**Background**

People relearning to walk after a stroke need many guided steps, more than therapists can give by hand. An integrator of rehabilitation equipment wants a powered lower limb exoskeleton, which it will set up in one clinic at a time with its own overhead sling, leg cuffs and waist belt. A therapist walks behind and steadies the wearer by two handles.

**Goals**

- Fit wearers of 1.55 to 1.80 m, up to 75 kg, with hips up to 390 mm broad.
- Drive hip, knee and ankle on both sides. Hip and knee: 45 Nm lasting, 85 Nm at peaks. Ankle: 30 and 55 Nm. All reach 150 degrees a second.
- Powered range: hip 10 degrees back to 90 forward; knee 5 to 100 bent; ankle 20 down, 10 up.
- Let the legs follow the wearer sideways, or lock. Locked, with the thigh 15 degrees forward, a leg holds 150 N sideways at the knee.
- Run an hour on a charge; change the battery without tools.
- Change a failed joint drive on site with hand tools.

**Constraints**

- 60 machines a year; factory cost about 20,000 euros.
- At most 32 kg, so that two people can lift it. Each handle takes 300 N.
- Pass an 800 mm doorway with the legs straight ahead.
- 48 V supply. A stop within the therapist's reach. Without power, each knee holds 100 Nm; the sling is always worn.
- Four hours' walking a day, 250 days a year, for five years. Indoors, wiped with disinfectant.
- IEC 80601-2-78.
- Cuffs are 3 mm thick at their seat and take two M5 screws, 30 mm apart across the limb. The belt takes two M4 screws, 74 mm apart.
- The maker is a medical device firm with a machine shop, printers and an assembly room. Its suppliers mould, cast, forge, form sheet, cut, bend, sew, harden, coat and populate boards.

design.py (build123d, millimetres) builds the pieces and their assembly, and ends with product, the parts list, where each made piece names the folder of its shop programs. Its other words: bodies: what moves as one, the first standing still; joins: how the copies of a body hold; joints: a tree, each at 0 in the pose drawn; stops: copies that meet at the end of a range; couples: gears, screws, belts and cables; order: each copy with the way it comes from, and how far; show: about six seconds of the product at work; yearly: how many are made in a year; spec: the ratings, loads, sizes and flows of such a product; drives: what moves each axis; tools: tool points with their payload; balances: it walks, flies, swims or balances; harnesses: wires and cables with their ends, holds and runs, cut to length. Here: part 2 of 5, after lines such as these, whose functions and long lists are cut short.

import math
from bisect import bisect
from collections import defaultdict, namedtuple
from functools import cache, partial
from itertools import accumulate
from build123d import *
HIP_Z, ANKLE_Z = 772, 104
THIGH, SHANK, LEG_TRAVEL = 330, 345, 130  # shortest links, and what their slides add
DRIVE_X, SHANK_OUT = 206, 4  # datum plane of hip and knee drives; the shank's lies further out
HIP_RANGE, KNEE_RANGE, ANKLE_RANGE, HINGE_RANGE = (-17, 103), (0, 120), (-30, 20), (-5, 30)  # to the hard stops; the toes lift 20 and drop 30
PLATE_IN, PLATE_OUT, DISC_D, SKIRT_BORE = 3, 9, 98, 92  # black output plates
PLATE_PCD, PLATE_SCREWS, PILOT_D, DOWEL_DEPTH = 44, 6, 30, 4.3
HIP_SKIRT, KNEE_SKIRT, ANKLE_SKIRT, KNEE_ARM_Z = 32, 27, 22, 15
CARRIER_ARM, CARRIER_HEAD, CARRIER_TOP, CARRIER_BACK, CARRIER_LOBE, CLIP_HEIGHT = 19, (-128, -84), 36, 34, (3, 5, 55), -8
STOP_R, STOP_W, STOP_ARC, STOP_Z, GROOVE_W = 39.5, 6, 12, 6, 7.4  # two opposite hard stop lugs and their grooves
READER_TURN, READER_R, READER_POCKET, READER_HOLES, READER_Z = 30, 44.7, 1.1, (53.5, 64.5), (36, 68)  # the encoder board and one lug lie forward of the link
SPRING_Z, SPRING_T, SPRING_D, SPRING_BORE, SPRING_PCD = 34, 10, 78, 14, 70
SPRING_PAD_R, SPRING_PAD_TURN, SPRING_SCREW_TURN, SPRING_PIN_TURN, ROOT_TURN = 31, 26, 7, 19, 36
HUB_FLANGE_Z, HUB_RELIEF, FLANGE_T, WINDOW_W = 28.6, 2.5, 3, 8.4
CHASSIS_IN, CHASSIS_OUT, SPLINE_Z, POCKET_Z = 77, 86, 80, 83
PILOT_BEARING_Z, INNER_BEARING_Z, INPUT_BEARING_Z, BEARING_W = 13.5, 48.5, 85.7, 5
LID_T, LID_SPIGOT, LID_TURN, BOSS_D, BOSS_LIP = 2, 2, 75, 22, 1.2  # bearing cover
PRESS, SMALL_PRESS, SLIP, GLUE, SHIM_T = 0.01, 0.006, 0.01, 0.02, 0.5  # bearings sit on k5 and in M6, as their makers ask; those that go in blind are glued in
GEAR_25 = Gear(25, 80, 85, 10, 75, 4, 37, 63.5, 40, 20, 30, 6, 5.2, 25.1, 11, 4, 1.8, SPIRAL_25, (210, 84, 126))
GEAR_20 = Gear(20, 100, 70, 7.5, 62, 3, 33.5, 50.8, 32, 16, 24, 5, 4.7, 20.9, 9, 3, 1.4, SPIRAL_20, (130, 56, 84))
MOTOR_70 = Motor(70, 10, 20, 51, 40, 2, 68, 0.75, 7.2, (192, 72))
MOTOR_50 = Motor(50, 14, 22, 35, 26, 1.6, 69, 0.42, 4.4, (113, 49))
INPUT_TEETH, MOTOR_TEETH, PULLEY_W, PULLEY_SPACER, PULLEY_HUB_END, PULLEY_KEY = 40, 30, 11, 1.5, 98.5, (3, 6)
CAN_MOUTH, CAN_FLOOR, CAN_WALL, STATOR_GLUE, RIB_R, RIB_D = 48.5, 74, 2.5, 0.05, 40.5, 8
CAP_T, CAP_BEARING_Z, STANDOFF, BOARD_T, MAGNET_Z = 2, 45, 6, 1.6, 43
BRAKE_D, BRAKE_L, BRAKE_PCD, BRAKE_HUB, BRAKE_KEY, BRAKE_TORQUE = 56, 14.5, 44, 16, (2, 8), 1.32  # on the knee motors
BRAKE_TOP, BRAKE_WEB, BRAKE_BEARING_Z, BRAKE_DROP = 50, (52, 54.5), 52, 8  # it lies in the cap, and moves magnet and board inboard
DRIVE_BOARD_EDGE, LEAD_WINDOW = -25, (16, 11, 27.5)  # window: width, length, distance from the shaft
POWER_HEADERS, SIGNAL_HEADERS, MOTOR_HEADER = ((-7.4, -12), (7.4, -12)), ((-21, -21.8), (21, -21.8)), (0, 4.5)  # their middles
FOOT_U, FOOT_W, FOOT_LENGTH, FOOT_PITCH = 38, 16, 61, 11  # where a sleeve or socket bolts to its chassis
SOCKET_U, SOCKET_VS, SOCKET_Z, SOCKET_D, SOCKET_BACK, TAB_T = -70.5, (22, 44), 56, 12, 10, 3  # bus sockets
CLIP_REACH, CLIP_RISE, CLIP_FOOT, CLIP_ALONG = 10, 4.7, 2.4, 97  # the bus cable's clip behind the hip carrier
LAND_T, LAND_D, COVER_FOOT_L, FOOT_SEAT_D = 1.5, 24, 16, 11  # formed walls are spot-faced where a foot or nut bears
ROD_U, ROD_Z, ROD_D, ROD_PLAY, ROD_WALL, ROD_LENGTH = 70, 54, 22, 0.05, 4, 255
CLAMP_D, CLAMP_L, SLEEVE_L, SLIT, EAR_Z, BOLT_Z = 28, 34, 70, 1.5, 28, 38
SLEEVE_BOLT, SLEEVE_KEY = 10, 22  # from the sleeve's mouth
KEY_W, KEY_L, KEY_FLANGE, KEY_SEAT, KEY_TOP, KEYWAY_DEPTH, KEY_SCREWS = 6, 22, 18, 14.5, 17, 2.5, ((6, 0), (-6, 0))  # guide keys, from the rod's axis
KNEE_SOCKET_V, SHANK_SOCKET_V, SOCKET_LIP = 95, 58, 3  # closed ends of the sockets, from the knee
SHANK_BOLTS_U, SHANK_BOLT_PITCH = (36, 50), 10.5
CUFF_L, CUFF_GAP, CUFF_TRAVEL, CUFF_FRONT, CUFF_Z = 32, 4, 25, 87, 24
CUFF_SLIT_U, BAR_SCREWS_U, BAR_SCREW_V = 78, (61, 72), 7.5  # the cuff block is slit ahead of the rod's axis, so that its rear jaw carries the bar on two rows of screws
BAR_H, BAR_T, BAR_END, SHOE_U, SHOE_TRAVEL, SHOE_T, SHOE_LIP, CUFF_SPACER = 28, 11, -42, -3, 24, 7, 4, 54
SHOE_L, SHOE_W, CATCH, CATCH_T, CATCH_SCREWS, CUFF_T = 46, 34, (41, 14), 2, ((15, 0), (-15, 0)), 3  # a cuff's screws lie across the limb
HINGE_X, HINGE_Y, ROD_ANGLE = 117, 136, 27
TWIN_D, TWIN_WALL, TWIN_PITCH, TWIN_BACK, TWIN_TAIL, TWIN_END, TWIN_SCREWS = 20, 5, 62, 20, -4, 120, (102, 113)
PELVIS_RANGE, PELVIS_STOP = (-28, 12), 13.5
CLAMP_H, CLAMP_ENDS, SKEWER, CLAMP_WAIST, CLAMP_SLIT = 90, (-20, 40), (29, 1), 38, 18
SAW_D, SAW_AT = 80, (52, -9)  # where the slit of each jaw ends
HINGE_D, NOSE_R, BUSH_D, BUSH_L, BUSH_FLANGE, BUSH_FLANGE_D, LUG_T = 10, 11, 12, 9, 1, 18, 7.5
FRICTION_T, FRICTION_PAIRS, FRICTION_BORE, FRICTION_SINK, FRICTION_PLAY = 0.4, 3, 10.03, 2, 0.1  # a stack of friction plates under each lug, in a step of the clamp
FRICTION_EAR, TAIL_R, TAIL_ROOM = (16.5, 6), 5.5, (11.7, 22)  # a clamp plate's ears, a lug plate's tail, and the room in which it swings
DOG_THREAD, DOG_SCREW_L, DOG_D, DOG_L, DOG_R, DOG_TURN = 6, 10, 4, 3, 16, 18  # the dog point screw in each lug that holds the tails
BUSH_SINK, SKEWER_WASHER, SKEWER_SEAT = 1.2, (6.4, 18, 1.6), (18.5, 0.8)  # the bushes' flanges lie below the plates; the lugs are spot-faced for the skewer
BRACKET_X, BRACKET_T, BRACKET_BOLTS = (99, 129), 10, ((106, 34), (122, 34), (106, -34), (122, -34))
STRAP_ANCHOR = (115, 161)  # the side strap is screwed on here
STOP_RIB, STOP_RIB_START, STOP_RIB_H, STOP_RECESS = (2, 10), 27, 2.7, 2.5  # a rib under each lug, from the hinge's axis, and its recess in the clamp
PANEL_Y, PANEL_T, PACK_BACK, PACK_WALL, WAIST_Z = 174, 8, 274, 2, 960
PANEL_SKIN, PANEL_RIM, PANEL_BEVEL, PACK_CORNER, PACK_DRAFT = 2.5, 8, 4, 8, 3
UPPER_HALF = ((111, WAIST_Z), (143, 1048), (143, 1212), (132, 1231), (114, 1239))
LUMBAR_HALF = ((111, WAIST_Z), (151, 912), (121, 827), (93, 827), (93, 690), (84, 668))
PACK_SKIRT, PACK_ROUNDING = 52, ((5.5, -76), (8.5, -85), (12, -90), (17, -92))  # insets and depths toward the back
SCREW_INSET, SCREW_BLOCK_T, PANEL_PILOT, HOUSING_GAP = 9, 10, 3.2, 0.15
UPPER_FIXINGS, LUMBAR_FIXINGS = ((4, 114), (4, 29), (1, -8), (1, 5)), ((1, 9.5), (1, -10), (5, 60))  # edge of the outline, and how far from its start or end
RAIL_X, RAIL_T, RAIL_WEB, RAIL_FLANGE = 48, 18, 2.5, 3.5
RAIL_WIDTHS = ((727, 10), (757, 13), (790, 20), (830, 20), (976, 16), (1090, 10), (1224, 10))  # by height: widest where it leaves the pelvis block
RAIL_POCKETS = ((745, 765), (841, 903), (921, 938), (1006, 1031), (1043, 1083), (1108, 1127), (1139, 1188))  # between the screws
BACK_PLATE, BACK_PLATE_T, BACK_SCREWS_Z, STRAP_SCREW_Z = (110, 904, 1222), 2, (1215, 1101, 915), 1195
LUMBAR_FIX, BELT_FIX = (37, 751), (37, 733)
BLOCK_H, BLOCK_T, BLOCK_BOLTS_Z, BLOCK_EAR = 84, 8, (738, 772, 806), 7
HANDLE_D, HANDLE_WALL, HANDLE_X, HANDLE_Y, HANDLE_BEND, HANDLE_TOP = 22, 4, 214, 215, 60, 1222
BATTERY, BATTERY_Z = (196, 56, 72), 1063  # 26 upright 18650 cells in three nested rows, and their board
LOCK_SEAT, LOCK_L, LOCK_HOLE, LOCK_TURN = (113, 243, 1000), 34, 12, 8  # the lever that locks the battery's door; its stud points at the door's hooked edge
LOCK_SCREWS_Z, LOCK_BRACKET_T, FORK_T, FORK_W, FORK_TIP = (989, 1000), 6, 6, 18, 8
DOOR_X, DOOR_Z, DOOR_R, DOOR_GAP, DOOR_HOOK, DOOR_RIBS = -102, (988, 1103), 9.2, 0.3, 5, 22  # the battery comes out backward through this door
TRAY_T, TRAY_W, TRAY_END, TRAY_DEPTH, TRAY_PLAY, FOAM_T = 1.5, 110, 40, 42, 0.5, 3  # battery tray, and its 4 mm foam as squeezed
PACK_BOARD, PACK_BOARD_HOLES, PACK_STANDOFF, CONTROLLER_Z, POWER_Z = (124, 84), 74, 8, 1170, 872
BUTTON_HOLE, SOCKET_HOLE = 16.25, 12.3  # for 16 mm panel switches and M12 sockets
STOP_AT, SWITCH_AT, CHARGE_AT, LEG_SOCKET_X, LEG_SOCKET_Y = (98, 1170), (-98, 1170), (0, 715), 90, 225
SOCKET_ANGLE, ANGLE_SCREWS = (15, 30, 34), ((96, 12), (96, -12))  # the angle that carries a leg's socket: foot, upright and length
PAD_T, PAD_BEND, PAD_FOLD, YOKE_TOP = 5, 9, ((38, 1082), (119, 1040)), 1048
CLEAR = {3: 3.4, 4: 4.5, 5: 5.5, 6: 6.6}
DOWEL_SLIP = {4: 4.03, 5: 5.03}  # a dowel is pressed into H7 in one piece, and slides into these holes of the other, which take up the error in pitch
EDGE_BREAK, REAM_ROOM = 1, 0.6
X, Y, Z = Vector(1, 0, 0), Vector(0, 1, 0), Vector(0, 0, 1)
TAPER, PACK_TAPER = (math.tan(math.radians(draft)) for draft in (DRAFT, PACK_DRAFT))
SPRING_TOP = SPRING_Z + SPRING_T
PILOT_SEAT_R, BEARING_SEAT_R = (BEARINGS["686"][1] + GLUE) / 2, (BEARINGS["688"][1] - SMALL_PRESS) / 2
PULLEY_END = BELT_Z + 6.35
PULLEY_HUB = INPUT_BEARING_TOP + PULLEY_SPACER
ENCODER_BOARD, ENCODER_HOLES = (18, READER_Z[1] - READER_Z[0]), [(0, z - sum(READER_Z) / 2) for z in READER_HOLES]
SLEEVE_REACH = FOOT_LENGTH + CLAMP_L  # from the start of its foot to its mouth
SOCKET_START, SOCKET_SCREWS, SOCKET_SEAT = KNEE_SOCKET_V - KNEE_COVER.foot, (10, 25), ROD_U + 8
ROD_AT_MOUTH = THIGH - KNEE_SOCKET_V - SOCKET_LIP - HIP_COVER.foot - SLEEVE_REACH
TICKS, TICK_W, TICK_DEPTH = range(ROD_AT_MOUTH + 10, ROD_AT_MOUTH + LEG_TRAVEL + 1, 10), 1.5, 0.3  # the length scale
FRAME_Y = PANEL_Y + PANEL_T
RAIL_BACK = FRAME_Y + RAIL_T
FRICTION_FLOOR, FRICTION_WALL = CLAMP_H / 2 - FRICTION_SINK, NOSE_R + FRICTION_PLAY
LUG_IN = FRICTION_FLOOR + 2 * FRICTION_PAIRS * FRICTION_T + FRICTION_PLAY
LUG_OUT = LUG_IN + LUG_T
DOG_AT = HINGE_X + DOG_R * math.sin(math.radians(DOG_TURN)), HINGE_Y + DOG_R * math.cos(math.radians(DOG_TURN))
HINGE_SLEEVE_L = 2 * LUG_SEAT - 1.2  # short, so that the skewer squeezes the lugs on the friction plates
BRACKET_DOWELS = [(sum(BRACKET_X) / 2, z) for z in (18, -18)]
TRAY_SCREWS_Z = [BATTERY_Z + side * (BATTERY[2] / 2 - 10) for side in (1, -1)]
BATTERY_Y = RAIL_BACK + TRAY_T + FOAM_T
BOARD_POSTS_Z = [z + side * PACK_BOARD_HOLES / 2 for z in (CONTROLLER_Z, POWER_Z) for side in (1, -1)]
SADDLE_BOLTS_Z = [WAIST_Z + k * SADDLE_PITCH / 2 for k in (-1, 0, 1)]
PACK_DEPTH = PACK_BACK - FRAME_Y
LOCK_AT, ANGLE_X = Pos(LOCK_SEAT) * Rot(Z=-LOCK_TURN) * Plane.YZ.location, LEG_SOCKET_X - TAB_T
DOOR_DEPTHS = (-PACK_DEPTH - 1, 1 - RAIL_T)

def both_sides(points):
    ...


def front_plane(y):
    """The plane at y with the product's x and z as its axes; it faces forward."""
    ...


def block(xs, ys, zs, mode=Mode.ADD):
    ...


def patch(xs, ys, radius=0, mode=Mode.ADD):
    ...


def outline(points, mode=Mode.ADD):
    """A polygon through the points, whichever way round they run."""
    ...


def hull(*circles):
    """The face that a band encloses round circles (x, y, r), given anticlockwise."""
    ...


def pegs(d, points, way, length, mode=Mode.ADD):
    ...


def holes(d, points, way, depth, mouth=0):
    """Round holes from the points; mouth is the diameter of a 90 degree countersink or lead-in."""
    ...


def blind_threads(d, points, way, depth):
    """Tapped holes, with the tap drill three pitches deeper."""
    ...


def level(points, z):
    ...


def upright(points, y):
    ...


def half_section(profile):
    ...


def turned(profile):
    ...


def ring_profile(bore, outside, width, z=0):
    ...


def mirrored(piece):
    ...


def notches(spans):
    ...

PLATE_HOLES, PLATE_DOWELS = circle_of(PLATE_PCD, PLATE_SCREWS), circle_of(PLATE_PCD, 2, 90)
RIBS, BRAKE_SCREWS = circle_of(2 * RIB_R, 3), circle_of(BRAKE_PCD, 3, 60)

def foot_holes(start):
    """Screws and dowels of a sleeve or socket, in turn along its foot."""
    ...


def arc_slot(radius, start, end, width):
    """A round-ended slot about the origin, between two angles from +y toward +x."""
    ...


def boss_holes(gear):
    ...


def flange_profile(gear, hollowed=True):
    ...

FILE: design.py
def drive_flange(gear):
    """The spring's dowels stand in two windows, whose ends stop its twist."""
    end = SPRING_PIN_TURN + gear.spiral.twist - math.degrees((WINDOW_W - 4) / SPRING_PCD)
    with BuildPart() as piece:
        revolve(half_section(flange_profile(gear)), Axis.Z)
        holes(CLEAR[gear.boss_screw], level(boss_holes(gear), SPRING_TOP), Z, 20)
        with BuildSketch(Plane.XY.offset(SPRING_TOP)):
            for turn in (0, 180):
                arc_slot(SPRING_PCD / 2, turn - end, turn + end, WINDOW_W)
                arc_slot(30.5, turn + 62, turn + 118, 16)
        extrude(amount=FLANGE_T + 1, dir=Z, mode=Mode.SUBTRACT)
    return piece.part


def make_drive_flange():
    return drive_flange(GEAR_25)


def make_ankle_drive_flange():
    return drive_flange(GEAR_20)


def input_profile(gear):
    """The end screw clamps pulley, bearing, shims and wave generator against the collar."""
    seat, collar, neck = (gear.shaft - SLIP) / 2, SPLINE_Z - gear.width, SPLINE_Z + gear.proud - 0.2
    shoulder = (seat, neck, 0.3) if gear is GEAR_25 else (seat, neck)
    return [(0, INNER_BEARING_Z), (3 + SMALL_PRESS / 2, INNER_BEARING_Z, 0.3), (3 + SMALL_PRESS / 2, INNER_BEARING_Z + BEARING_W), (4, INNER_BEARING_Z + BEARING_W), (4, collar - 3), (7, collar - 3), (7, collar),
            (seat, collar), shoulder, (4 + SMALL_PRESS / 2, neck), (4 + SMALL_PRESS / 2, PULLEY_HUB_END - 0.1, 0.3), (0, PULLEY_HUB_END - 0.1)]


def shaft_keys(gear):
    """Width, length, height of the middle, and radius of the floor, for the keyseats of wave generator and pulley. The pulley's key has square ends, and its seat runs out."""
    width, length = PULLEY_KEY
    return (gear.key, 10, SPLINE_Z - 1.5, gear.shaft / 2 + gear.key_h - gear.key - 0.2), (width, length + width, PULLEY_HUB + length / 2 + 0.1, 2.2)


def keyseat(width, length, z, floor):
    with BuildSketch(front_plane(floor)) as seat:
        with Locations((0, z)):
            SlotOverall(length, width, rotation=90)
    extrude(seat.sketch, amount=5, dir=Y, mode=Mode.SUBTRACT)


def input_shaft(gear):
    with BuildPart() as shaft:
        revolve(half_section(input_profile(gear)), Axis.Z)
        blind_threads(3, [(0, 0, PULLEY_HUB_END - 0.1)], -Z, 8)
        for key in shaft_keys(gear):
            keyseat(*key)
    return shaft.part


def make_input_shaft():
    return input_shaft(GEAR_25)


def make_ankle_input_shaft():
    return input_shaft(GEAR_20)


def motor_plan(motor):
    """A motor's round body with three ribs for its screws."""
    with BuildSketch() as plan:
        Circle(motor.d / 2 + CAN_WALL)
        with PolarLocations(RIB_R / 2, 3, 90):
            SlotCenterToCenter(RIB_R, RIB_D)
        for rib in RIBS if motor.d > 60 else ():
            add(hull((0.6 * rib[0], 0.6 * rib[1], 12), (*rib, RIB_D / 2)))
        fillet([v for v in plan.vertices() if abs(math.hypot(v.X, v.Y) - motor.d / 2 - CAN_WALL) < 0.01 and abs(v.Y) > 0.1], 5.5)
    return plan.sketch


def can_profile(motor):
    seat, rim, blank = (motor.d + STATOR_GLUE) / 2, motor.d / 2 - 0.8, RIB_R + RIB_D / 2 + 0.5
    return [(seat, CAN_MOUTH, 0.4), (blank, CAN_MOUTH), (blank, CHASSIS_IN), (11, CHASSIS_IN), (11, SPLINE_Z), (6.75, SPLINE_Z), (6.75, CAN_FLOOR + BEARING_W), (BEARING_SEAT_R, CAN_FLOOR + BEARING_W),
            (BEARING_SEAT_R, CAN_FLOOR + 0.5, 0.3), (rim, CAN_FLOOR + 0.5), (rim, motor.stack_top), (seat, motor.stack_top)]


def cap_profile(motor, braked):
    """The seat is a little deeper than its bearing, so that the cap's screws don't load the balls."""
    z, blank = BRAKE_BEARING_Z if braked else CAP_BEARING_Z, RIB_R + RIB_D / 2 + 0.5
    flange, seat = [(blank, CAN_MOUTH - CAP_T), (blank, CAN_MOUTH), (motor.d / 2, CAN_MOUTH)], [(BEARING_SEAT_R, z + BEARING_W, 0.3), (BEARING_SEAT_R, z - 0.15), (6.75, z - 0.15)]
    if not braked:
        return [(6.75, z - 1), (BOSS_D / 2, z - 1), (BOSS_D / 2, CAN_MOUTH - CAP_T), *flange, (motor.d / 2, z + BEARING_W, 0.3), *seat]
    (low, high), recess = BRAKE_WEB, (BRAKE_D + 0.05) / 2
    return [(6.75, BRAKE_TOP), (recess, BRAKE_TOP), (recess, CAN_MOUTH - CAP_T, 0.3), *flange, (motor.d / 2, low), (motor.gap_d / 2, low), (motor.gap_d / 2, high), (BOSS_D / 2, high),
            (BOSS_D / 2, z + BEARING_W), *seat]


def motor_can(motor):
    with BuildPart() as can:
        revolve(half_section(can_profile(motor)), Axis.Z)
        extrude(motor_plan(motor), amount=100, mode=Mode.INTERSECT)
        blind_threads(4, level(RIBS, CHASSIS_IN), -Z, 9)
        blind_threads(3, level(RIBS, CAN_MOUTH), Z, 8)
    return can.part


def motor_cap(motor, braked=False):
    with BuildPart() as cap:
        revolve(half_section(cap_profile(motor, braked)), Axis.Z)
        extrude(motor_plan(motor), amount=100, mode=Mode.INTERSECT)
        with BuildSketch():  # the motor leads' way to the board
            patch((-7, 7), (motor.d / 2 - 10, motor.d / 2 - 1.2), 3.2)
        extrude(amount=100, mode=Mode.SUBTRACT)
        holes(CLEAR[3], level(RIBS, CAN_MOUTH), -Z, CAP_T)
        if braked:
            holes(3, level(BRAKE_SCREWS, BRAKE_TOP), Z, 5)
    return cap.part


def make_motor_can():
    return motor_can(MOTOR_70)


def make_ankle_motor_can():
    return motor_can(MOTOR_50)


def make_motor_cap():
    return motor_cap(MOTOR_70)


def make_ankle_motor_cap():
    return motor_cap(MOTOR_50)


def make_knee_motor_cap():
    return motor_cap(MOTOR_70, True)


def motor_shaft_profile(braked=False):
    magnet, shoulder, journal = MAGNET_Z - BRAKE_DROP * braked, (BRAKE_BEARING_Z if braked else CAP_BEARING_Z) + BEARING_W, 4 + SMALL_PRESS / 2
    return [(0, magnet + 2.5), (3.025, magnet + 2.5), (3.025, magnet + 1), (journal, magnet + 1, 0.3), (journal, shoulder), (5.02, shoulder), (5.02, CAN_FLOOR, 0.3), (journal, CAN_FLOOR),
            (journal, PULLEY_END - 1, 0.5), (0, PULLEY_END - 1)]


def motor_shaft(braked):
    with BuildPart() as shaft:
        revolve(half_section(motor_shaft_profile(braked)), Axis.Z)
        block((3.5, 5), (-4, 4), (SPLINE_Z + 1, SPLINE_Z + 8), Mode.SUBTRACT)  # flat for the pulley's set screw
        if braked:
            keyseat(*BRAKE_KEY, BRAKE_TOP - BRAKE_L / 2, 2.8)
    return shaft.part


def make_motor_shaft():
    return motor_shaft(False)


def make_knee_motor_shaft():
    return motor_shaft(True)


def rotor_hub_profile(motor):
    seat, top, low = motor.bore / 2 - 0.02, motor.stack_top + 2, motor.stack_top - motor.stack - 2
    return [(5, top - 7, 0.3), (seat - 2, top - 7), (seat - 2, low), (seat, low, 0.4), (seat, top), (seat + 1.5, top), (seat + 1.5, top + 1.5), (5, top + 1.5)]


def make_rotor_hub():
    return turned(rotor_hub_profile(MOTOR_70))


def make_ankle_rotor_hub():
    return turned(rotor_hub_profile(MOTOR_50))


def make_drive_board():
    width, length, y = LEAD_WINDOW
    with BuildPart() as board:
        with BuildSketch():
            outline(drive_board_outline())
            patch((-width / 2, width / 2), (y - length / 2, y + length / 2), 1, Mode.SUBTRACT)
        extrude(amount=BOARD_T)
        holes(3.2, level(RIBS, 0), Z, BOARD_T)
        holes(3, both_sides([(3.85, MOTOR_HEADER[1] + 4.32)]), Z, BOARD_T)  # pegs of the motor's Micro-Fit 3.0 header
    return board.part


def drive_board_outline():
    return both_sides([(38, DRIVE_BOARD_EDGE), (40, DRIVE_BOARD_EDGE + 3), (40, -15), (36, -9), (36, 17), (23, 34), (5, RIB_R + 4.5)])


def plain_board(size, screws, d=3.2):
    with BuildPart() as board:
        with BuildSketch():
            RectangleRounded(*size, 1.5)
        extrude(amount=BOARD_T)
        holes(d, level(screws, 0), Z, BOARD_T)
    return board.part


def make_encoder_board():
    return plain_board(ENCODER_BOARD, ENCODER_HOLES, 2.2)


# ======== Output plates: x forward, y down, z outboard


def disc_profile(skirt):
    return [(0, PLATE_IN), (DISC_D / 2, PLATE_IN, 0.8), (DISC_D / 2, skirt, 0.5), (SKIRT_BORE / 2, skirt), (SKIRT_BORE / 2, PLATE_OUT), (PILOT_D / 2, PLATE_OUT, 0.4), (PILOT_D / 2, PLATE_IN + 2.5), (0, PLATE_IN + 2.5)]


def stop_groove(first, last):
    """The arcs in which the stop lugs run from one angle to the other."""
    spare = STOP_ARC / 2 - math.degrees((GROOVE_W - STOP_W) / 2 / STOP_R)
    with BuildSketch(Plane.XY.offset(STOP_Z - 0.5)) as groove:
        for turn in (0, 180):
            arc_slot(STOP_R, turn + first - spare, turn + last + spare, GROOVE_W)
    return groove.sketch


def dowel_seats():
    """Reamed blind, with the drill a little deeper"""
    holes(DOWEL_SLIP[5], level(PLATE_DOWELS, PLATE_OUT), -Z, DOWEL_DEPTH)
    holes(4.8, level(PLATE_DOWELS, PLATE_OUT), -Z, DOWEL_DEPTH + REAM_ROOM)


def output_socket(first, last):
    """The cup over a gear housing, with its pilot bore, stop groove, countersunk screws and dowels."""
    holes(SKIRT_BORE, [(0, 0, PLATE_OUT)], Z, 40)
    holes(PILOT_D, [(0, 0, PLATE_OUT)], -Z, 3.5, PILOT_D + 0.8)
    extrude(stop_groove(first, last), amount=5, dir=Z, mode=Mode.SUBTRACT)
    holes(CLEAR[5], level(PLATE_HOLES, PLATE_IN), Z, 7, 11.2)
    dowel_seats()


def twin_point(along, back=TWIN_BACK):
    """A point of the left rod clamp's plan, as the product's x and y."""
    turn = math.radians(ROD_ANGLE)
    return HINGE_X + along * math.cos(turn) + back * math.sin(turn), HINGE_Y - along * math.sin(turn) + back * math.cos(turn)


def carrier_point(along, back=TWIN_BACK):
    """The same point as x and z of the left hip carrier."""
    x, y = twin_point(along, back)
    return -y, x - DRIVE_X


@cache
def make_left_hip_carrier():
    half = CLAMP_H / 2
    with BuildPart() as carrier:
        with BuildSketch(Plane.XY.offset(PLATE_IN)):
            add(hull(CARRIER_LOBE, (CARRIER_HEAD[1], half - 5, 5), (CARRIER_HEAD[1], 5 - half, 5)))
            patch(CARRIER_HEAD, (-half, half))
            patch((-78, -55), (-27, 27), 8, Mode.SUBTRACT)
        extrude(amount=CARRIER_ARM - PLATE_IN)
        pegs(DISC_D, [(0, 0, PLATE_IN)], Z, HIP_SKIRT - PLATE_IN)
        with BuildSketch(Plane.XY.offset(PLATE_IN)):  # a boss for each rod
            for side in (1, -1):
                patch((CARRIER_HEAD[0] - 5, CARRIER_HEAD[1]), (side * half, side * (TWIN_PITCH - half)), 5)
        extrude(amount=CARRIER_TOP - PLATE_IN)
        with BuildSketch(Plane.XZ):  # the back runs along the rods
            outline([carrier_point(80, CARRIER_BACK), carrier_point(140, CARRIER_BACK), carrier_point(140, 70), carrier_point(80, 70)])
        extrude(amount=half, both=True, mode=Mode.SUBTRACT)
        with BuildSketch():
            patch((-108, -86), (-11, 11), 6)
        extrude(amount=CARRIER_TOP, mode=Mode.SUBTRACT)
        output_socket(*(READER_TURN + end for end in HIP_RANGE))
        (x, z), (x0, z0) = carrier_point(TWIN_END), carrier_point(0)
        for side in (1, -1):
            holes(TWIN_D, [(x, side * TWIN_PITCH / 2, z)], (x0 - x, 0, z0 - z), 40)
            holes(CLEAR[5], upright(map(carrier_point, TWIN_SCREWS), side * half), -side * Y, 7)
        (x, z), (x0, z0) = carrier_point(CLIP_ALONG, CARRIER_BACK), carrier_point(CLIP_ALONG)
        blind_threads(4, [(x, -CLIP_HEIGHT, z)], (x0 - x, 0, z0 - z), 7.5)
    return carrier.part


def make_right_hip_carrier():
    return mirrored(make_left_hip_carrier())


def shank_holes():
    """Screws and dowels between knee plate and shank socket."""
    middle = SHANK_SOCKET_V + CLAMP_L / 2
    return [(u, middle + side * SHANK_BOLT_PITCH) for u in SHANK_BOLTS_U for side in (1, -1)], [(u, middle) for u in SHANK_BOLTS_U]


@cache
def make_left_knee_plate():
    screws, dowels = shank_holes()
    end, back = SHANK_SOCKET_V + CLAMP_L, SHANK_BOLTS_U[0] - 12
    with BuildPart() as plate:
        with BuildSketch(Plane.XY.offset(PLATE_IN)) as plan:
            add(hull((0, 0, DISC_D / 2), (ROD_U - 2, SHANK_SOCKET_V + 4, 8), (ROD_U - 2, end - 8, 8), (back + 8, end - 8, 8)))
            patch((-60, back), (0, end), mode=Mode.SUBTRACT)  # room for the cover when the knee is bent
            Circle(DISC_D / 2)
            fillet(plan.vertices().sort_by_distance((back, math.sqrt(DISC_D**2 / 4 - back**2)))[0], 10)
        extrude(amount=KNEE_SKIRT - PLATE_IN)
        with BuildSketch():  # the arm steps down beyond the disc
            Circle(150)
            Circle(DISC_D / 2 + 9, mode=Mode.SUBTRACT)
        extrude(amount=KNEE_ARM_Z, mode=Mode.SUBTRACT)
        output_socket(*(180 - READER_TURN + end for end in KNEE_RANGE))
        holes(CLEAR[6], level(screws, KNEE_ARM_Z), Z, 20)
        holes(5, level(dowels, KNEE_ARM_Z), Z, 20)
    return plate.part


def make_right_knee_plate():
    return mirrored(make_left_knee_plate())


def make_ankle_disc():
    half = (ANKLE_RANGE[1] - ANKLE_RANGE[0]) / 2
    with BuildPart() as disc:
        revolve(half_section(disc_profile(ANKLE_SKIRT)), Axis.Z)
        extrude(stop_groove(-half, half), amount=5, dir=Z, mode=Mode.SUBTRACT)
        holes(CLEAR[5], level(PLATE_HOLES, PLATE_IN), Z, 7)
        dowel_seats()
    return disc.part


# ======== Leg slides. Sleeves and sockets lie along y; a sleeve's foot starts at y = 0


def rod_ring(z=ROD_Z):
    with Locations((ROD_U, z)):
        Circle(CLAMP_D / 2)


def web_section(ears=False):
    """Across a sleeve or socket: the foot under the chassis, a slanting web, and the ring round the rod."""
    low, high = FOOT_U - FOOT_W / 2, FOOT_U + FOOT_W / 2
    with BuildSketch(Plane.XZ) as section:
        outline([(low, CHASSIS_IN), (low, CHASSIS_IN - 12), (high - 3, CHASSIS_IN - 12), (ROD_U - 9, ROD_Z - 7), (ROD_U, ROD_Z + 10), (high + 4, CHASSIS_IN)])
        rod_ring()
        on_ring = [v for v in section.vertices() if abs(math.hypot(v.X - ROD_U, v.Y - ROD_Z) - CLAMP_D / 2) < 0.01 and v.X < ROD_U + 5]
        fillet([*on_ring, section.vertices().sort_by_distance((high - 3, CHASSIS_IN - 12))[0]], 7.5)
        if ears:
            add(ear_section())
    return section.sketch


def ear_section():
    return hull((ROD_U, ROD_Z, CLAMP_D / 2), (ROD_U - 6, BOLT_Z - 2, 3), (ROD_U + 6, BOLT_Z - 2, 3))


def link_foot(start):
    """The foot, and the web and ring from start to its end."""
    extrude(web_section(), amount=-FOOT_LENGTH)
    block((FOOT_U + FOOT_W / 2, 100), (-1, start), (0, 100), Mode.SUBTRACT)
    screws, dowels = foot_holes(0)
    holes(6, level(screws, CHASSIS_IN), -Z, 14)
    holes(DOWEL_SLIP[5], level(dowels, CHASSIS_IN), -Z, 14)


def pinch(ys, d, z=ROD_Z, seat=None, slit_u=ROD_U):
    """The slit of a rod clamp, and its screws' holes from the front; seat is where their heads sink to."""
    block((slit_u - SLIT / 2, slit_u + SLIT / 2), (-200, 200), (0, z), Mode.SUBTRACT)
    spots = [(ROD_U, y, z - ROD_Z + BOLT_Z) for y in ys]
    holes(CLEAR[d], spots, X, 20)
    holes(d, spots, -X, 18)
    if seat:
        holes(9.5, [(seat, y, z) for _, y, z in spots], X, 20)


def key_slot(y, flat):
    """A guide key's slot and screw holes, and the seat of its flange, which is this wide."""
    for z, width, length in ((0, KEY_W + 0.02, KEY_L + 0.04), (KEY_SEAT, flat, KEY_L + 0.4)):
        with BuildSketch(Plane((ROD_U, y, ROD_Z + z))) as plan:
            RectangleRounded(width, length, 2.1)
        extrude(plan.sketch, amount=KEY_TOP - z, mode=Mode.SUBTRACT)
    holes(3, [(ROD_U + u, y + v, ROD_Z) for u, v in KEY_SCREWS], Z, KEY_SEAT)


def make_guide_key():
    """It takes the twist between a rod and its sleeve or cuff block, and ends their travel"""
    with BuildPart() as key:
        for width, low, high in ((KEY_W, ROD_D / 2 - KEYWAY_DEPTH + 0.1, KEY_SEAT), (KEY_FLANGE, KEY_SEAT, KEY_TOP)):
            with BuildSketch(Plane.XY.offset(low)):
                RectangleRounded(width, KEY_L, 2.2)
            extrude(amount=high - low)
        holes(CLEAR[3], KEY_SCREWS, Z, KEY_TOP)
    return key.part


@cache
def make_rod_sleeve_a():  # left hip, right ankle
    with BuildPart() as sleeve:
        link_foot(SLEEVE_REACH - SLEEVE_L)
        with BuildSketch(front_plane(FOOT_LENGTH)):
            add(hull((ROD_U, ROD_Z + 3, CLAMP_D / 2), (ROD_U - 11, EAR_Z + 3, 3), (ROD_U + 11, EAR_Z + 3, 3)))
        extrude(amount=-CLAMP_L)
        holes(ROD_D, [(ROD_U, SLEEVE_REACH, ROD_Z)], -Y, SLEEVE_REACH, ROD_D + 1)
        pinch([SLEEVE_REACH - SLEEVE_BOLT], 6)
        key_slot(SLEEVE_REACH - SLEEVE_KEY, CLAMP_D)
    return sleeve.part


def make_rod_sleeve_b():  # right hip, left ankle
    return mirrored(make_rod_sleeve_a())

@cache
def make_right_knee_socket():
    with BuildPart() as socket:
        link_foot(SOCKET_START)
        with BuildSketch(front_plane(SOCKET_START)):
            add(ear_section())
        extrude(amount=-CLAMP_L)
        holes(ROD_D, [(ROD_U, SOCKET_START + CLAMP_L, ROD_Z)], -Y, CLAMP_L - SOCKET_LIP, ROD_D + 1)
        holes(16.5, [(ROD_U, SOCKET_START, ROD_Z)], Y, SOCKET_LIP)
        pinch([SOCKET_START + y for y in SOCKET_SCREWS], 5, seat=SOCKET_SEAT)
    return socket.part


def make_left_knee_socket():
    return mirrored(make_right_knee_socket())


@cache
def make_left_shank_socket():
    z, (screws, dowels) = ROD_Z + SHANK_OUT, shank_holes()
    with BuildPart() as socket:
        with BuildSketch(front_plane(SHANK_SOCKET_V)) as section:
            add(hull((ROD_U, z, CLAMP_D / 2), (ROD_U - 7, KNEE_SKIRT + 3.3, 3), (ROD_U + 7, KNEE_SKIRT + 3.3, 3)))
            patch((SHANK_BOLTS_U[0] - 7, ROD_U - SLIT / 2), (KNEE_SKIRT, KNEE_SKIRT + 10))
            fillet(section.vertices().sort_by_distance((ROD_U - 11, KNEE_SKIRT + 10))[0], 5.5)
        extrude(amount=-CLAMP_L)
        holes(ROD_D, [(ROD_U, SHANK_SOCKET_V + CLAMP_L, z)], -Y, CLAMP_L - SOCKET_LIP, ROD_D + 1)
        holes(16.5, [(ROD_U, SHANK_SOCKET_V, z)], Y, SOCKET_LIP)
        pinch([SHANK_SOCKET_V + y for y in SOCKET_SCREWS], 5, z, SOCKET_SEAT)
        holes(6, level(screws, KNEE_SKIRT), Z, 12)
        holes(DOWEL_SLIP[5], level(dowels, KNEE_SKIRT), Z, 12)
    return socket.part


def make_right_shank_socket():
    return mirrored(make_left_shank_socket())


def make_leg_rod():
    """Along z from its socket end; the keyways of sleeve and cuff block face +y, the length scale -y."""
    with BuildPart() as rod:
        revolve(half_section([(ROD_D / 2 - ROD_WALL, 0), ((ROD_D - ROD_PLAY) / 2, 0), ((ROD_D - ROD_PLAY) / 2, ROD_LENGTH), (ROD_D / 2 - ROD_WALL, ROD_LENGTH)]), Axis.Z)
        holes(16, [(0, 0, 0)], Z, 18)
        with BuildSketch(front_plane(ROD_D / 2 - KEYWAY_DEPTH)):
            for start, travel in ((ROD_AT_MOUTH + SLEEVE_KEY, LEG_TRAVEL), (CLAMP_L - SOCKET_LIP + CUFF_L / 2, CUFF_TRAVEL)):
                with Locations((0, start + travel / 2)):
                    RectangleRounded(KEY_W + 0.05, travel + KEY_L + 0.1, 2.1)
        extrude(amount=-5, mode=Mode.SUBTRACT)
        with Locations([(0, -ROD_D / 2, z) for z in TICKS]):
            Box(10, 2 * TICK_DEPTH, TICK_W, mode=Mode.SUBTRACT)
    return rod.part


KNOB_PROFILE = [(0, -13), (8, -13, 1.3), (8, -3), (6.5, -3), (6.5, 0), (9.75, 0), (9.75, 2, 0.5), (5.5, 2), (5.5, 17), (7.5, 17), (7.5, 20, 0.8), (0, 20)]


def make_rod_knob():
    return turned(KNOB_PROFILE)


BAR_SCREWS = [(u, side * BAR_SCREW_V) for u in BAR_SCREWS_U for side in (1, -1)]


def make_cuff_block():
    with BuildPart() as clamp:
        with BuildSketch(Plane.XZ):
            patch((2 * ROD_U - CUFF_FRONT, CUFF_FRONT), (CUFF_Z, ROD_Z + KEY_TOP), 3)
        extrude(amount=CUFF_L / 2, both=True)
        chamfer([*clamp.edges().group_by(Axis.Y)[0], *clamp.edges().group_by(Axis.Y)[-1]], EDGE_BREAK)
        holes(ROD_D, [(ROD_U, CUFF_L / 2, ROD_Z)], -Y, CUFF_L, ROD_D + 1)
        pinch([0], 6, slit_u=CUFF_SLIT_U)
        key_slot(0, KEY_FLANGE + 0.4)
        blind_threads(6, level(BAR_SCREWS, CUFF_Z), Z, 11)
    return clamp.part


def make_cuff_bar():
    with BuildPart() as bar:
        with BuildSketch(Plane.XY.offset(CUFF_Z - BAR_T)):
            patch((BAR_END, CUFF_FRONT - 1), (-BAR_H / 2, BAR_H / 2), 3)
        extrude(amount=BAR_T)
        chamfer(bar.edges().group_by(Axis.Z)[0], EDGE_BREAK)
        block((CUFF_SLIT_U, 100), (-BAR_H, BAR_H), (CUFF_Z - 0.6, CUFF_Z), Mode.SUBTRACT)  # the block's front jaw stays free
        with BuildSketch():  # the cuff shoe is set fore and aft here
            with Locations((SHOE_U + SHOE_TRAVEL / 2, 0)):
                SlotCenterToCenter(SHOE_TRAVEL, CLEAR[6])
        extrude(amount=CUFF_Z, mode=Mode.SUBTRACT)
        with BuildSketch():  # room for the tips of the cuff's screws while no cuff is fitted
            with Locations((SHOE_U + SHOE_TRAVEL / 2, 0)):
                SlotCenterToCenter(SHOE_TRAVEL + math.dist(*CATCH_SCREWS), CLEAR[6])
        extrude(amount=CUFF_Z - BAR_T + CUFF_T + 0.6, mode=Mode.SUBTRACT)
        holes(CLEAR[6], level(BAR_SCREWS, CUFF_Z - BAR_T), Z, BAR_T)
    return bar.part


def make_cuff_shoe():
    """A cuff, when fitted, is screwed on between it and its bright plate; z = 0 lies on the bar, which its lips straddle.
    At peak torque a shank cuff pries with 68 N m: 1.8 kN in one M5, and 3.2 kN in the lever's stud."""
    with BuildPart() as shoe:
        with BuildSketch(Plane.XY.offset(-SHOE_LIP)):
            RectangleRounded(SHOE_L, SHOE_W, 2.5)
        extrude(amount=SHOE_LIP + SHOE_T)
        block((-SHOE_L, SHOE_L), (-BAR_H / 2 - 0.1, BAR_H / 2 + 0.1), (-SHOE_LIP, 0), Mode.SUBTRACT)
        chamfer(shoe.edges().group_by(Axis.Z)[-1], EDGE_BREAK)
        holes(6, [(0, 0, 0)], Z, SHOE_T)
        holes(5, CATCH_SCREWS, Z, SHOE_T)
    return shoe.part


def make_cuff_catch():
    with BuildPart() as catch:
        with BuildSketch():
            RectangleRounded(*CATCH, 4)
        extrude(amount=CATCH_T)
        holes(7, [(0, 0, 0)], Z, CATCH_T)
        holes(CLEAR[5], CATCH_SCREWS, Z, CATCH_T)
    return catch.part


CUFF_SPACER_PROFILE = [(3.3, 0), (5, 0), (5, CUFF_SPACER - 2), (7, CUFF_SPACER - 2), (7, CUFF_SPACER), (3.3, CUFF_SPACER)]


def make_cuff_spacer():
    return turned(CUFF_SPACER_PROFILE)


# ======== Pelvis


def stop_recess():
    """Open rearward, and with room in front for the lug's dog point. Its flanks meet the bracket's rib flat at the ends of the hinge's range"""
    flanks = [[Vector(x, y).rotate(Axis.Z, ROD_ANGLE - end) for y in (NOSE_R + 1, 60)] for x, end in zip(STOP_RIB, HINGE_RANGE)]
    with BuildSketch() as recess:
        outline([(p.X, p.Y) for p in flanks[0] + flanks[1][::-1]])
        fillet(recess.vertices().sort_by_distance((0, 0))[:2], 3.2)
    return recess.sketch


def friction_step():
    """Open forward, where the plates slide in. The clamp plates' ears bear on its rear wall"""
    with BuildSketch() as step:
        patch((-TAIL_ROOM[0], TAIL_ROOM[0]), (0, TAIL_ROOM[1]), 3.2)
        patch((-30, CLAMP_SLIT), (-30, FRICTION_WALL))
    return step.sketch


def make_rod_clamp():
    low, high = CLAMP_ENDS
    with BuildPart() as clamp:
        with BuildSketch():
            add(hull((0, 0, NOSE_R), (*SKEWER, 11), (high - 4, TWIN_BACK + 10, 4), (low + 4, TWIN_BACK + 10, 4), (low + 4, TWIN_BACK - 10, 4)))
        extrude(amount=CLAMP_H / 2, both=True)
        with BuildSketch(Plane.YZ):  # open between the rods, where the skewers show
            patch((-30, TWIN_BACK + 4), (-CLAMP_WAIST / 2, CLAMP_WAIST / 2))
        extrude(amount=60, both=True, mode=Mode.SUBTRACT)
        for side in (1, -1):
            z = side * TWIN_PITCH / 2
            holes(TWIN_D, [(high, TWIN_BACK, z)], -X, high - low, TWIN_D + 1)
            with BuildSketch(Plane.XY.offset(z)):  # each jaw is slit in front and cut free at its side, so it hinges on the thin wall behind the rod
                add(hull((*SAW_AT, SAW_D / 2), (SAW_AT[0], -SAW_D, SAW_D / 2)))
            extrude(amount=SLIT / 2, both=True, mode=Mode.SUBTRACT)
            block((CLAMP_SLIT - SLIT, CLAMP_SLIT), (-30, 60), (z - side * SLIT / 2, side * CLAMP_H), Mode.SUBTRACT)
            holes(4, [(PELVIS_STOP, TWIN_BACK, z)], Y, 20)
            for plan, depth in ((stop_recess(), STOP_RECESS), (friction_step(), FRICTION_SINK)):
                extrude(Plane.XY.offset(side * CLAMP_H / 2) * plan, amount=depth, dir=-side * Z, mode=Mode.SUBTRACT)
            holes(BUSH_FLANGE_D + 0.4, [(0, 0, side * FRICTION_FLOOR)], -side * Z, BUSH_SINK)
        holes(BUSH_D, [(0, 0, -CLAMP_H / 2)], Z, CLAMP_H)
        holes(CLEAR[6], [(*SKEWER, -CLAMP_H / 2)], Z, CLAMP_H)
    return clamp.part


def make_pelvis_rod():
    """Along x, where it lies in the clamp."""
    with BuildPart() as rod:
        pegs(TWIN_D - ROD_PLAY, [(TWIN_TAIL, 0, 0)], X, TWIN_END - TWIN_TAIL)
        holes(TWIN_D - 2 * TWIN_WALL, [(TWIN_TAIL, 0, 0)], X, TWIN_END - TWIN_TAIL)
        with BuildSketch(Plane.XZ):  # the stop screw's slot
            with Locations((PELVIS_STOP - sum(PELVIS_RANGE) / 2, 0)):
                SlotCenterToCenter(PELVIS_RANGE[1] - PELVIS_RANGE[0], 4.1)
        extrude(amount=-TWIN_D, mode=Mode.SUBTRACT)
        holes(5, [(x, 0, -TWIN_D) for x in TWIN_SCREWS], Z, 2 * TWIN_D)
    return rod.part


def make_hinge_bracket():
    """In the left side's x and y, about the hips' height."""
    with BuildPart() as bracket:
        with BuildSketch():
            add(hull((HINGE_X, HINGE_Y, NOSE_R), (BRACKET_X[1] - 2, RAIL_BACK - BRACKET_T, 2), (BRACKET_X[0] + 2, RAIL_BACK - BRACKET_T, 2)))
            patch(BRACKET_X, (RAIL_BACK - BRACKET_T, RAIL_BACK))
        extrude(amount=LUG_OUT, both=True)
        for x, way in zip(STOP_RIB, (-1, 1)):
            with BuildSketch(Plane.YZ.offset(HINGE_X + x)):
                patch((100, RAIL_BACK - BRACKET_T), (-LUG_IN, LUG_IN), 6)
            extrude(amount=way * 30, mode=Mode.SUBTRACT)
        with BuildSketch(Plane.YZ.offset(HINGE_X + STOP_RIB[0])):  # both stop ribs stay standing
            patch((100, HINGE_Y + STOP_RIB_START), (-LUG_IN, LUG_IN), 6)
            patch((100, RAIL_BACK - BRACKET_T), (STOP_RIB_H - LUG_IN, LUG_IN - STOP_RIB_H), 6)
        extrude(amount=STOP_RIB[1] - STOP_RIB[0], mode=Mode.SUBTRACT)
        holes(HINGE_D, [(HINGE_X, HINGE_Y, -LUG_OUT)], Z, 2 * LUG_OUT)
        holes(DOG_THREAD, [(*DOG_AT, -LUG_OUT)], Z, 2 * LUG_OUT)
        for side in (1, -1):
            holes(SKEWER_SEAT[0], [(HINGE_X, HINGE_Y, side * LUG_OUT)], -side * Z, SKEWER_SEAT[1])
        holes(6, upright(BRACKET_BOLTS, RAIL_BACK), -Y, BRACKET_T)
        holes(DOWEL_SLIP[5], upright(BRACKET_DOWELS, RAIL_BACK), -Y, BRACKET_T)
        holes(5, [(*STRAP_ANCHOR, -LUG_OUT)], Z, 2 * LUG_OUT)
    return bracket.part


def make_clamp_friction_plate():
    """Its ears lie against the rear wall of the rod clamp's step, so it turns with the clamp"""
    (x, front), rear = FRICTION_EAR, NOSE_R - 1
    with BuildPart() as plate:
        with BuildSketch():
            add(hull((0, 0, NOSE_R), (x, front, 1), (x, rear, 1), (-x, rear, 1), (-x, front, 1)))
            Circle(FRICTION_BORE / 2, mode=Mode.SUBTRACT)
        extrude(amount=FRICTION_T)
    return plate.part


def make_lug_friction_plate():
    """The lug's dog point passes through its tail, so it stands still with the hinge bracket"""
    with BuildPart() as plate:
        with BuildSketch():
            add(hull((0, 0, NOSE_R), (0, DOG_R, TAIL_R)))
            with Locations((0, DOG_R)):
                SlotCenterToCenter(0.4, DOG_D + FRICTION_PLAY, rotation=90, mode=Mode.SUBTRACT)
            Circle(FRICTION_BORE / 2, mode=Mode.SUBTRACT)
        extrude(amount=FRICTION_T)
    return plate.part


CLAMP_SPACER_PROFILE = ring_profile(6.6, 9, CLAMP_WAIST - 0.04, 0.02 - CLAMP_WAIST / 2)
HINGE_SLEEVE_PROFILE = [(3.25, -HINGE_SLEEVE_L / 2), *((HINGE_D / 2 - 0.02, end * HINGE_SLEEVE_L / 2, 0.5) for end in (-1, 1)), (3.25, HINGE_SLEEVE_L / 2)]


def make_hinge_sleeve():
    return turned(HINGE_SLEEVE_PROFILE)


def make_clamp_spacer():
    """Passes the skewer's squeeze from one rod's jaws to the other's."""
    return turned(CLAMP_SPACER_PROFILE)


# ======== Backpack. Flat pieces and housings are drawn in the front view, with z forward from their front face


def make_pelvis_block():
    panel_holes, belt_holes = (both_sides([(x, z - HIP_Z)]) for x, z in (LUMBAR_FIX, BELT_FIX))
    with BuildPart() as plate:
        with BuildSketch() as plan:
            RectangleRounded(2 * BRACKET_X[1], BLOCK_H, 6)
            with Locations(belt_holes):
                Circle(BLOCK_EAR)
            fillet([v for v in plan.vertices() if abs(v.X) < RAIL_X and abs(v.Y + BLOCK_H / 2) < 0.01], 8)
            for xs in ((-30, 30), (RAIL_X + 10, 86), (-RAIL_X - 10, -86)):
                patch(xs, (-25, 25), 10, Mode.SUBTRACT)
        extrude(amount=-BLOCK_T)
        holes(CLEAR[6], both_sides(BRACKET_BOLTS), -Z, BLOCK_T)
        holes(5, both_sides(BRACKET_DOWELS), -Z, BLOCK_T)
        holes(4, panel_holes + belt_holes + both_sides(ANGLE_SCREWS), -Z, BLOCK_T)
        holes(CLEAR[5], both_sides([(RAIL_X, z - HIP_Z) for z in BLOCK_BOLTS_Z]), -Z, BLOCK_T)
    return plate.part


def make_spine_rail():
    with BuildPart() as rail:
        with BuildSketch():
            outline(both_sides([(width / 2, z) for z, width in RAIL_WIDTHS]))
        extrude(amount=-RAIL_T)
        for side in (1, -1):
            with BuildSketch(Plane.YZ.offset(side * RAIL_WEB / 2)):
                for zs in RAIL_POCKETS:
                    patch(zs, (RAIL_FLANGE - RAIL_T, -RAIL_FLANGE), 4.5)
            extrude(amount=side * RAIL_T, mode=Mode.SUBTRACT)
        holes(5, [(0, z, 0) for z in (*BACK_SCREWS_Z, STRAP_SCREW_Z, *BLOCK_BOLTS_Z, *SADDLE_BOLTS_Z)], -Z, RAIL_T)
        holes(4, [(0, z, 0) for z in (*TRAY_SCREWS_Z, *LOCK_SCREWS_Z)], -Z, RAIL_T)
        holes(3, [(0, z, 0) for z in BOARD_POSTS_Z], -Z, RAIL_T)
    return rail.part


def inset_outline(half, inset):
    """A half outline moved inward; it stays open at the waist."""
    turn = 1 if half[-1][1] > half[0][1] else -1
    points = [Vector(0, half[0][1]), *(Vector(*p) for p in half), Vector(0, half[-1][1])]
    ways = [(b - a).normalized() for a, b in zip(points, points[1:])]
    moves = [0, *[inset] * len(half)]
    corners = [p + (ways[k + 1] * moves[k] - ways[k] * moves[k + 1]) * turn / ways[k].cross(ways[k + 1]).Z for k, p in enumerate(points[1:-1])]
    return [(p.X, p.Y) for p in corners]


def pack_face(half, inset=0, z=0, wall=0):
    with BuildSketch(Plane.XY.offset(z)) as face:
        outline(both_sides(corners := inset_outline(half, inset)))
        if LUMBAR_HALF[3] in half:  # the hollow corners above the pelvis block
            fillet([face.vertices().sort_by_distance(p)[0] for p in both_sides([corners.pop(3)])], PACK_CORNER + wall)
        fillet([face.vertices().sort_by_distance(p)[0] for p in both_sides(corners[1:])], PACK_CORNER - wall)
    return face.sketch


def fixing_places(half, fixings):
    """The screw blocks' places on both sides: x along the wall, away from the corner, and y toward the wall."""
    corners, places = [Vector(*p, -SCREW_BLOCK_T / 2) for p in (*half, (0, half[-1][1]))], []
    for edge, along in fixings:
        start, end = corners[edge:edge + 2]
        out = (end - start).normalized().cross(Z if half is UPPER_HALF else -Z)
        start, way = (start, (end - start).normalized()) if along > 0 else (end, (start - end).normalized())
        for side in (1, -1):
            at, x, y = (Vector(side * v.X, v.Y, v.Z) for v in (start + way * abs(along) - out * SCREW_INSET, way, out))
            places += [Plane(at, x, x.cross(y)).location] * (side > 0 or at.X < 0)
    return places


UPPER_BLOCKS, LUMBAR_BLOCKS = fixing_places(UPPER_HALF, UPPER_FIXINGS), fixing_places(LUMBAR_HALF, LUMBAR_FIXINGS)
UPPER_SCREWS, LUMBAR_SCREWS = ([(place.position.X, place.position.Y) for place in places] for places in (UPPER_BLOCKS, LUMBAR_BLOCKS))


def panel(half, screws, rail_screws, lands=()):
    with BuildPart() as plate:
        extrude(pack_face(half), amount=-PANEL_T)
        chamfer([e for e in plate.edges().group_by(Axis.Z)[-1] if abs(e.center().Y - WAIST_Z) > 1], PANEL_BEVEL)
        with BuildSketch(Plane.XY.offset(-PANEL_T)) as pockets:  # hollow behind, but for its rim, its screws' bosses and the rails' lands
            outline(both_sides(inset_outline(half, PANEL_RIM)))
            with Locations(screws):
                Circle(7.5, mode=Mode.SUBTRACT)
            for x, zs in ((RAIL_X - 7, (0, 2000)), *lands):
                for side in (1, -1):
                    patch((side * x, side * (RAIL_X + 7)), zs, mode=Mode.SUBTRACT)
            patch((-200, 200), (WAIST_Z - 8, WAIST_Z + 8), mode=Mode.SUBTRACT)
            offset(amount=-5.5)
            offset(amount=5.5)
        extrude(amount=PANEL_T - PANEL_SKIN, dir=Z, mode=Mode.SUBTRACT)
        holes(9, screws, -Z, 3)
        holes(CLEAR[4], screws, -Z, PANEL_T)
        holes(CLEAR[5], both_sides([(RAIL_X, z) for z in rail_screws]), -Z, PANEL_T)
    return plate.part


def make_front_panel():
    return panel(UPPER_HALF, UPPER_SCREWS, (*BACK_SCREWS_Z[:2], STRAP_SCREW_Z))


def make_lumbar_panel():
    with BuildPart() as plate:
        add(panel(LUMBAR_HALF, LUMBAR_SCREWS, BACK_SCREWS_Z[2:], [(LUMBAR_FIX[0] - 8, (0, LUMBAR_FIX[1] + 8))]))
        holes(CLEAR[4], both_sides([LUMBAR_FIX, BELT_FIX]), -Z, PANEL_T)  # the waist belt's screws pass the lower pair, into steel posts on the pelvis block
    return plate.part


def housing_body(half, wall=0, rim=0):
    """A tub's solid, or with wall its hollow; rim carries it on past the open face."""
    steps = [Vector(*step) for step in ((-rim * PACK_TAPER, rim), (PACK_SKIRT * PACK_TAPER, -PACK_SKIRT), *PACK_ROUNDING, (100, -PACK_DEPTH))]
    normals = [X, *(Z.cross(b - a).normalized() for a, b in zip(steps, steps[1:]))]
    steps = [step + (m + n) * (wall / (1 + m.dot(n))) for step, m, n in zip(steps, normals, normals[1:])]
    with BuildPart() as body:
        loft([pack_face(half, step.X, step.Y if k else rim, wall) for k, step in enumerate(steps)], ruled=True)
    return body.part


def vent_slots(z):
    with BuildSketch() as slots:
        with Locations([(0, z + 9 * k) for k in range(-3, 4)]):
            SlotOverall(90, 3.5)
    return slots.sketch


def side_notches(xs, middle, width, depth):
    return [([side * x for x in xs], (middle - width / 2, middle + width / 2), (-depth, 1)) for side in (1, -1)]


UPPER_FITTINGS, LUMBAR_FITTINGS = [(*STOP_AT, BUTTON_HOLE), (*SWITCH_AT, BUTTON_HOLE)], [(*CHARGE_AT, SOCKET_HOLE)]
TUBE_NOTCHES = side_notches((95, 130), WAIST_Z, HANDLE_D + 1.5, HANDLE_Y - FRAME_Y + HANDLE_D / 2 + 0.75)
BLOCK_NOTCHES = side_notches((82, 102), HIP_Z, BLOCK_H + 1, RAIL_T + BLOCK_T + 0.5)
SOCKET_NOTCHES = side_notches((80, 102), HIP_Z, SOCKET_ANGLE[2] + 1, RAIL_T + BLOCK_T + SOCKET_ANGLE[1] + 0.5)


def rim_land(half):
    """The rim is routed square inside for the screw blocks"""
    return pack_face(half, PACK_WALL + 0.1, wall=PACK_WALL)


def housing(half, vents_z, fittings):
    """A tub with a rounded back, open at the waist, where the handle tube passes. fittings are (x, z, diameter) in its back."""
    with BuildPart() as tub:
        add(housing_body(half) - housing_body(half, PACK_WALL))
        notches(TUBE_NOTCHES)
        extrude(rim_land(half), amount=-SCREW_BLOCK_T - 0.5, mode=Mode.SUBTRACT)
        block((-200, 200), (0, 2000), (-HOUSING_GAP, 1), Mode.SUBTRACT)
        block((-200, 200), (WAIST_Z - HOUSING_GAP, WAIST_Z + HOUSING_GAP), (-PACK_DEPTH, 0), Mode.SUBTRACT)
        extrude(vent_slots(vents_z), amount=-PACK_DEPTH, mode=Mode.SUBTRACT)  # over the board
        for x, z, d in fittings:
            holes(d, [(x, z, -PACK_DEPTH)], Z, PACK_WALL)
            holes(LAND_D, [(x, z, LAND_T - PACK_DEPTH)], Z, PACK_WALL)
    return tub.part


def make_screw_block():
    """It is bonded to a housing's wall, which lies toward +y, and takes a panel's screw"""
    with BuildPart() as piece:
        with BuildSketch():
            patch((-4.5, 15), (-4.5, SCREW_INSET - PACK_WALL - 0.15), 2)
        extrude(amount=SCREW_BLOCK_T / 2, both=True)
        Hole(PANEL_PILOT / 2)
    return piece.part


def door_plan(inset=0):
    with BuildSketch(Plane.XY.offset(DOOR_DEPTHS[1] - inset)) as plan:
        patch((DOOR_X + inset, 170), (DOOR_Z[0] + inset, DOOR_Z[1] - inset), DOOR_R - inset)
    return plan.sketch


def make_upper_housing():
    with BuildPart() as tub:
        add(housing(UPPER_HALF, CONTROLLER_Z, UPPER_FITTINGS))
        extrude(door_plan(), amount=-PACK_DEPTH, mode=Mode.SUBTRACT)
    return tub.part


def lock_plane(y):
    """The lock's seat for a piece that is drawn from the front plane at y: x rearward, y up, z along the stud."""
    return Plane(front_plane(y).location.inverse() * LOCK_AT)


def make_battery_door():
    """It lies flush in the housing's notch, and swings about the hook under its right edge; its ribs press the battery into the tray"""
    lock, inside = lock_plane(FRAME_Y), PACK_WALL - PACK_DEPTH
    with BuildPart() as ribs:
        for rib in (BATTERY_Z - DOOR_RIBS, BATTERY_Z + DOOR_RIBS):
            block((DOOR_X + 1, 170), (rib - 1.2, rib + 1.2), (-PACK_DEPTH, FRAME_Y - BATTERY_Y - BATTERY[1]))
        add(housing_body(UPPER_HALF, PACK_WALL / 2), mode=Mode.INTERSECT)
    with BuildPart() as door:
        add(housing_body(UPPER_HALF) - housing_body(UPPER_HALF, PACK_WALL))
        extrude(door_plan(DOOR_GAP), amount=-PACK_DEPTH, mode=Mode.INTERSECT)
        add(ribs.part)
        for start, low in ((DOOR_X + 1, inside), (DOOR_X - DOOR_HOOK, inside + DOOR_GAP)):
            block((start, DOOR_X + 8), (BATTERY_Z - DOOR_RIBS, BATTERY_Z + DOOR_RIBS), (low, inside + 3.5))
        pegs(LOCK_HOLE + 6, [lock.offset(1).origin], lock.z_dir, LOCK_L - 3.5)
        holes(LOCK_HOLE, [lock.origin], lock.z_dir, LOCK_L)
    return door.part


def make_lock_bracket():
    """It lies on the left rail. Its fork is open rearward, so that the lock's stud swings out with the door once the cam is flipped"""
    (low, high), lock, (x, y, z) = LOCK_SCREWS_Z, lock_plane(RAIL_BACK), LOCK_SEAT
    with BuildPart() as bracket:
        with BuildSketch():
            patch((RAIL_X - 6, x), (z - FORK_W / 2, z + FORK_W / 2))
            patch((RAIL_X - 6, RAIL_X + 6), (low - 5.5, high))
        extrude(amount=-LOCK_BRACKET_T)
        with Locations(lock):
            block((-y, y), (-FORK_W, FORK_W), (0, FORK_W), Mode.SUBTRACT)
            block((-y, FORK_TIP), (-FORK_W / 2, FORK_W / 2), (-FORK_T, 0))
        split(bisect_by=Plane.XY, keep=Keep.BOTTOM)
        chamfer(bracket.edges().filter_by(Axis.Y).sort_by(Axis.Z)[:2], EDGE_BREAK)
        fillet(bracket.edges().filter_by(Axis.Y).sort_by_distance((x - 2 * FORK_T, z, -LOCK_BRACKET_T))[0], 8)
        block((x - FORK_W, x + FORK_W), (z - CLEAR[6] / 2, z + CLEAR[6] / 2), (RAIL_BACK - y + CLEAR[6] / 2, -y), Mode.SUBTRACT)
        holes(CLEAR[4], [(RAIL_X, height) for height in (low, high)], -Z, LOCK_BRACKET_T)
    return bracket.part


LOCK_BOSS_PROFILE = [(CLEAR[6] / 2, 0), (LOCK_HOLE / 2 - 0.08, 0, 0.5), (LOCK_HOLE / 2 - 0.08, LOCK_L - 2.5), (9, LOCK_L - 2.5), (9, LOCK_L), (CLEAR[6] / 2, LOCK_L)]


def make_lock_boss():
    """It is bonded in the battery's door; the lever clamps the bracket's fork between it and the stud's nut, so that the door takes none of the squeeze."""
    return turned(LOCK_BOSS_PROFILE)


def make_lumbar_housing():
    with BuildPart() as tub:
        add(housing(LUMBAR_HALF, POWER_Z, LUMBAR_FITTINGS))
        notches(BLOCK_NOTCHES + SOCKET_NOTCHES)
    return tub.part


ANGLE_HOLES, ANGLE_SOCKET = [(x - ANGLE_X, TAB_T, z) for x, z in ANGLE_SCREWS], (0, LEG_SOCKET_Y - RAIL_BACK - BLOCK_T, 0)


def make_socket_angle():
    """It stands on the pelvis block and holds a leg's socket in a notch of the housing, which so takes no load"""
    foot, height, length = SOCKET_ANGLE
    with BuildPart() as angle:
        with BuildSketch():
            patch((0, foot), (0, TAB_T))
            patch((0, TAB_T), (0, height))
        extrude(amount=length / 2, both=True)
        holes(SOCKET_HOLE, [ANGLE_SOCKET], X, TAB_T)
        holes(CLEAR[4], ANGLE_HOLES, -Y, TAB_T)
    return angle.part


def make_back_plate():
    width, low, high = BACK_PLATE
    with BuildPart() as plate:
        with BuildSketch():
            patch((-width / 2, width / 2), (low, high), 4)
            patch((14 - RAIL_X, RAIL_X - 14), (low + 16, YOKE_TOP - 10), 10, Mode.SUBTRACT)  # behind the yoke
        extrude(amount=BACK_PLATE_T)
        holes(CLEAR[5], both_sides([(RAIL_X, z) for z in (*BACK_SCREWS_Z, STRAP_SCREW_Z)]), Z, BACK_PLATE_T)
    return plate.part


def tray_line(size):
    """The middle of the sheet round a side of the battery, as corners of a U."""
    half = size / 2 + TRAY_PLAY + TRAY_T / 2
    return both_sides([(half, TRAY_DEPTH), (half, TRAY_T / 2)])


def bent_section(corners, thickness, radius):
    """The section of a sheet whose middle runs through the corners, with this inside radius."""
    with BuildSketch() as section:
        with BuildLine():
            middle = FilletPolyline(*corners, radius=radius + thickness / 2)
        trace(middle.edges(), thickness)
    return section.sketch


def make_battery_tray():
    """x is the product's z, and z points rearward from the rails"""
    with BuildPart() as tray:
        for plane, size, width in ((Plane.XZ, BATTERY[2], TRAY_W), (Plane.YZ, BATTERY[0], TRAY_END)):
            extrude(plane * bent_section(tray_line(size), TRAY_T, TRAY_T), amount=width / 2, both=True)
        holes(CLEAR[4], [(z - BATTERY_Z, side * RAIL_X, 0) for z in TRAY_SCREWS_Z for side in (1, -1)], Z, TRAY_T)
    return tray.part
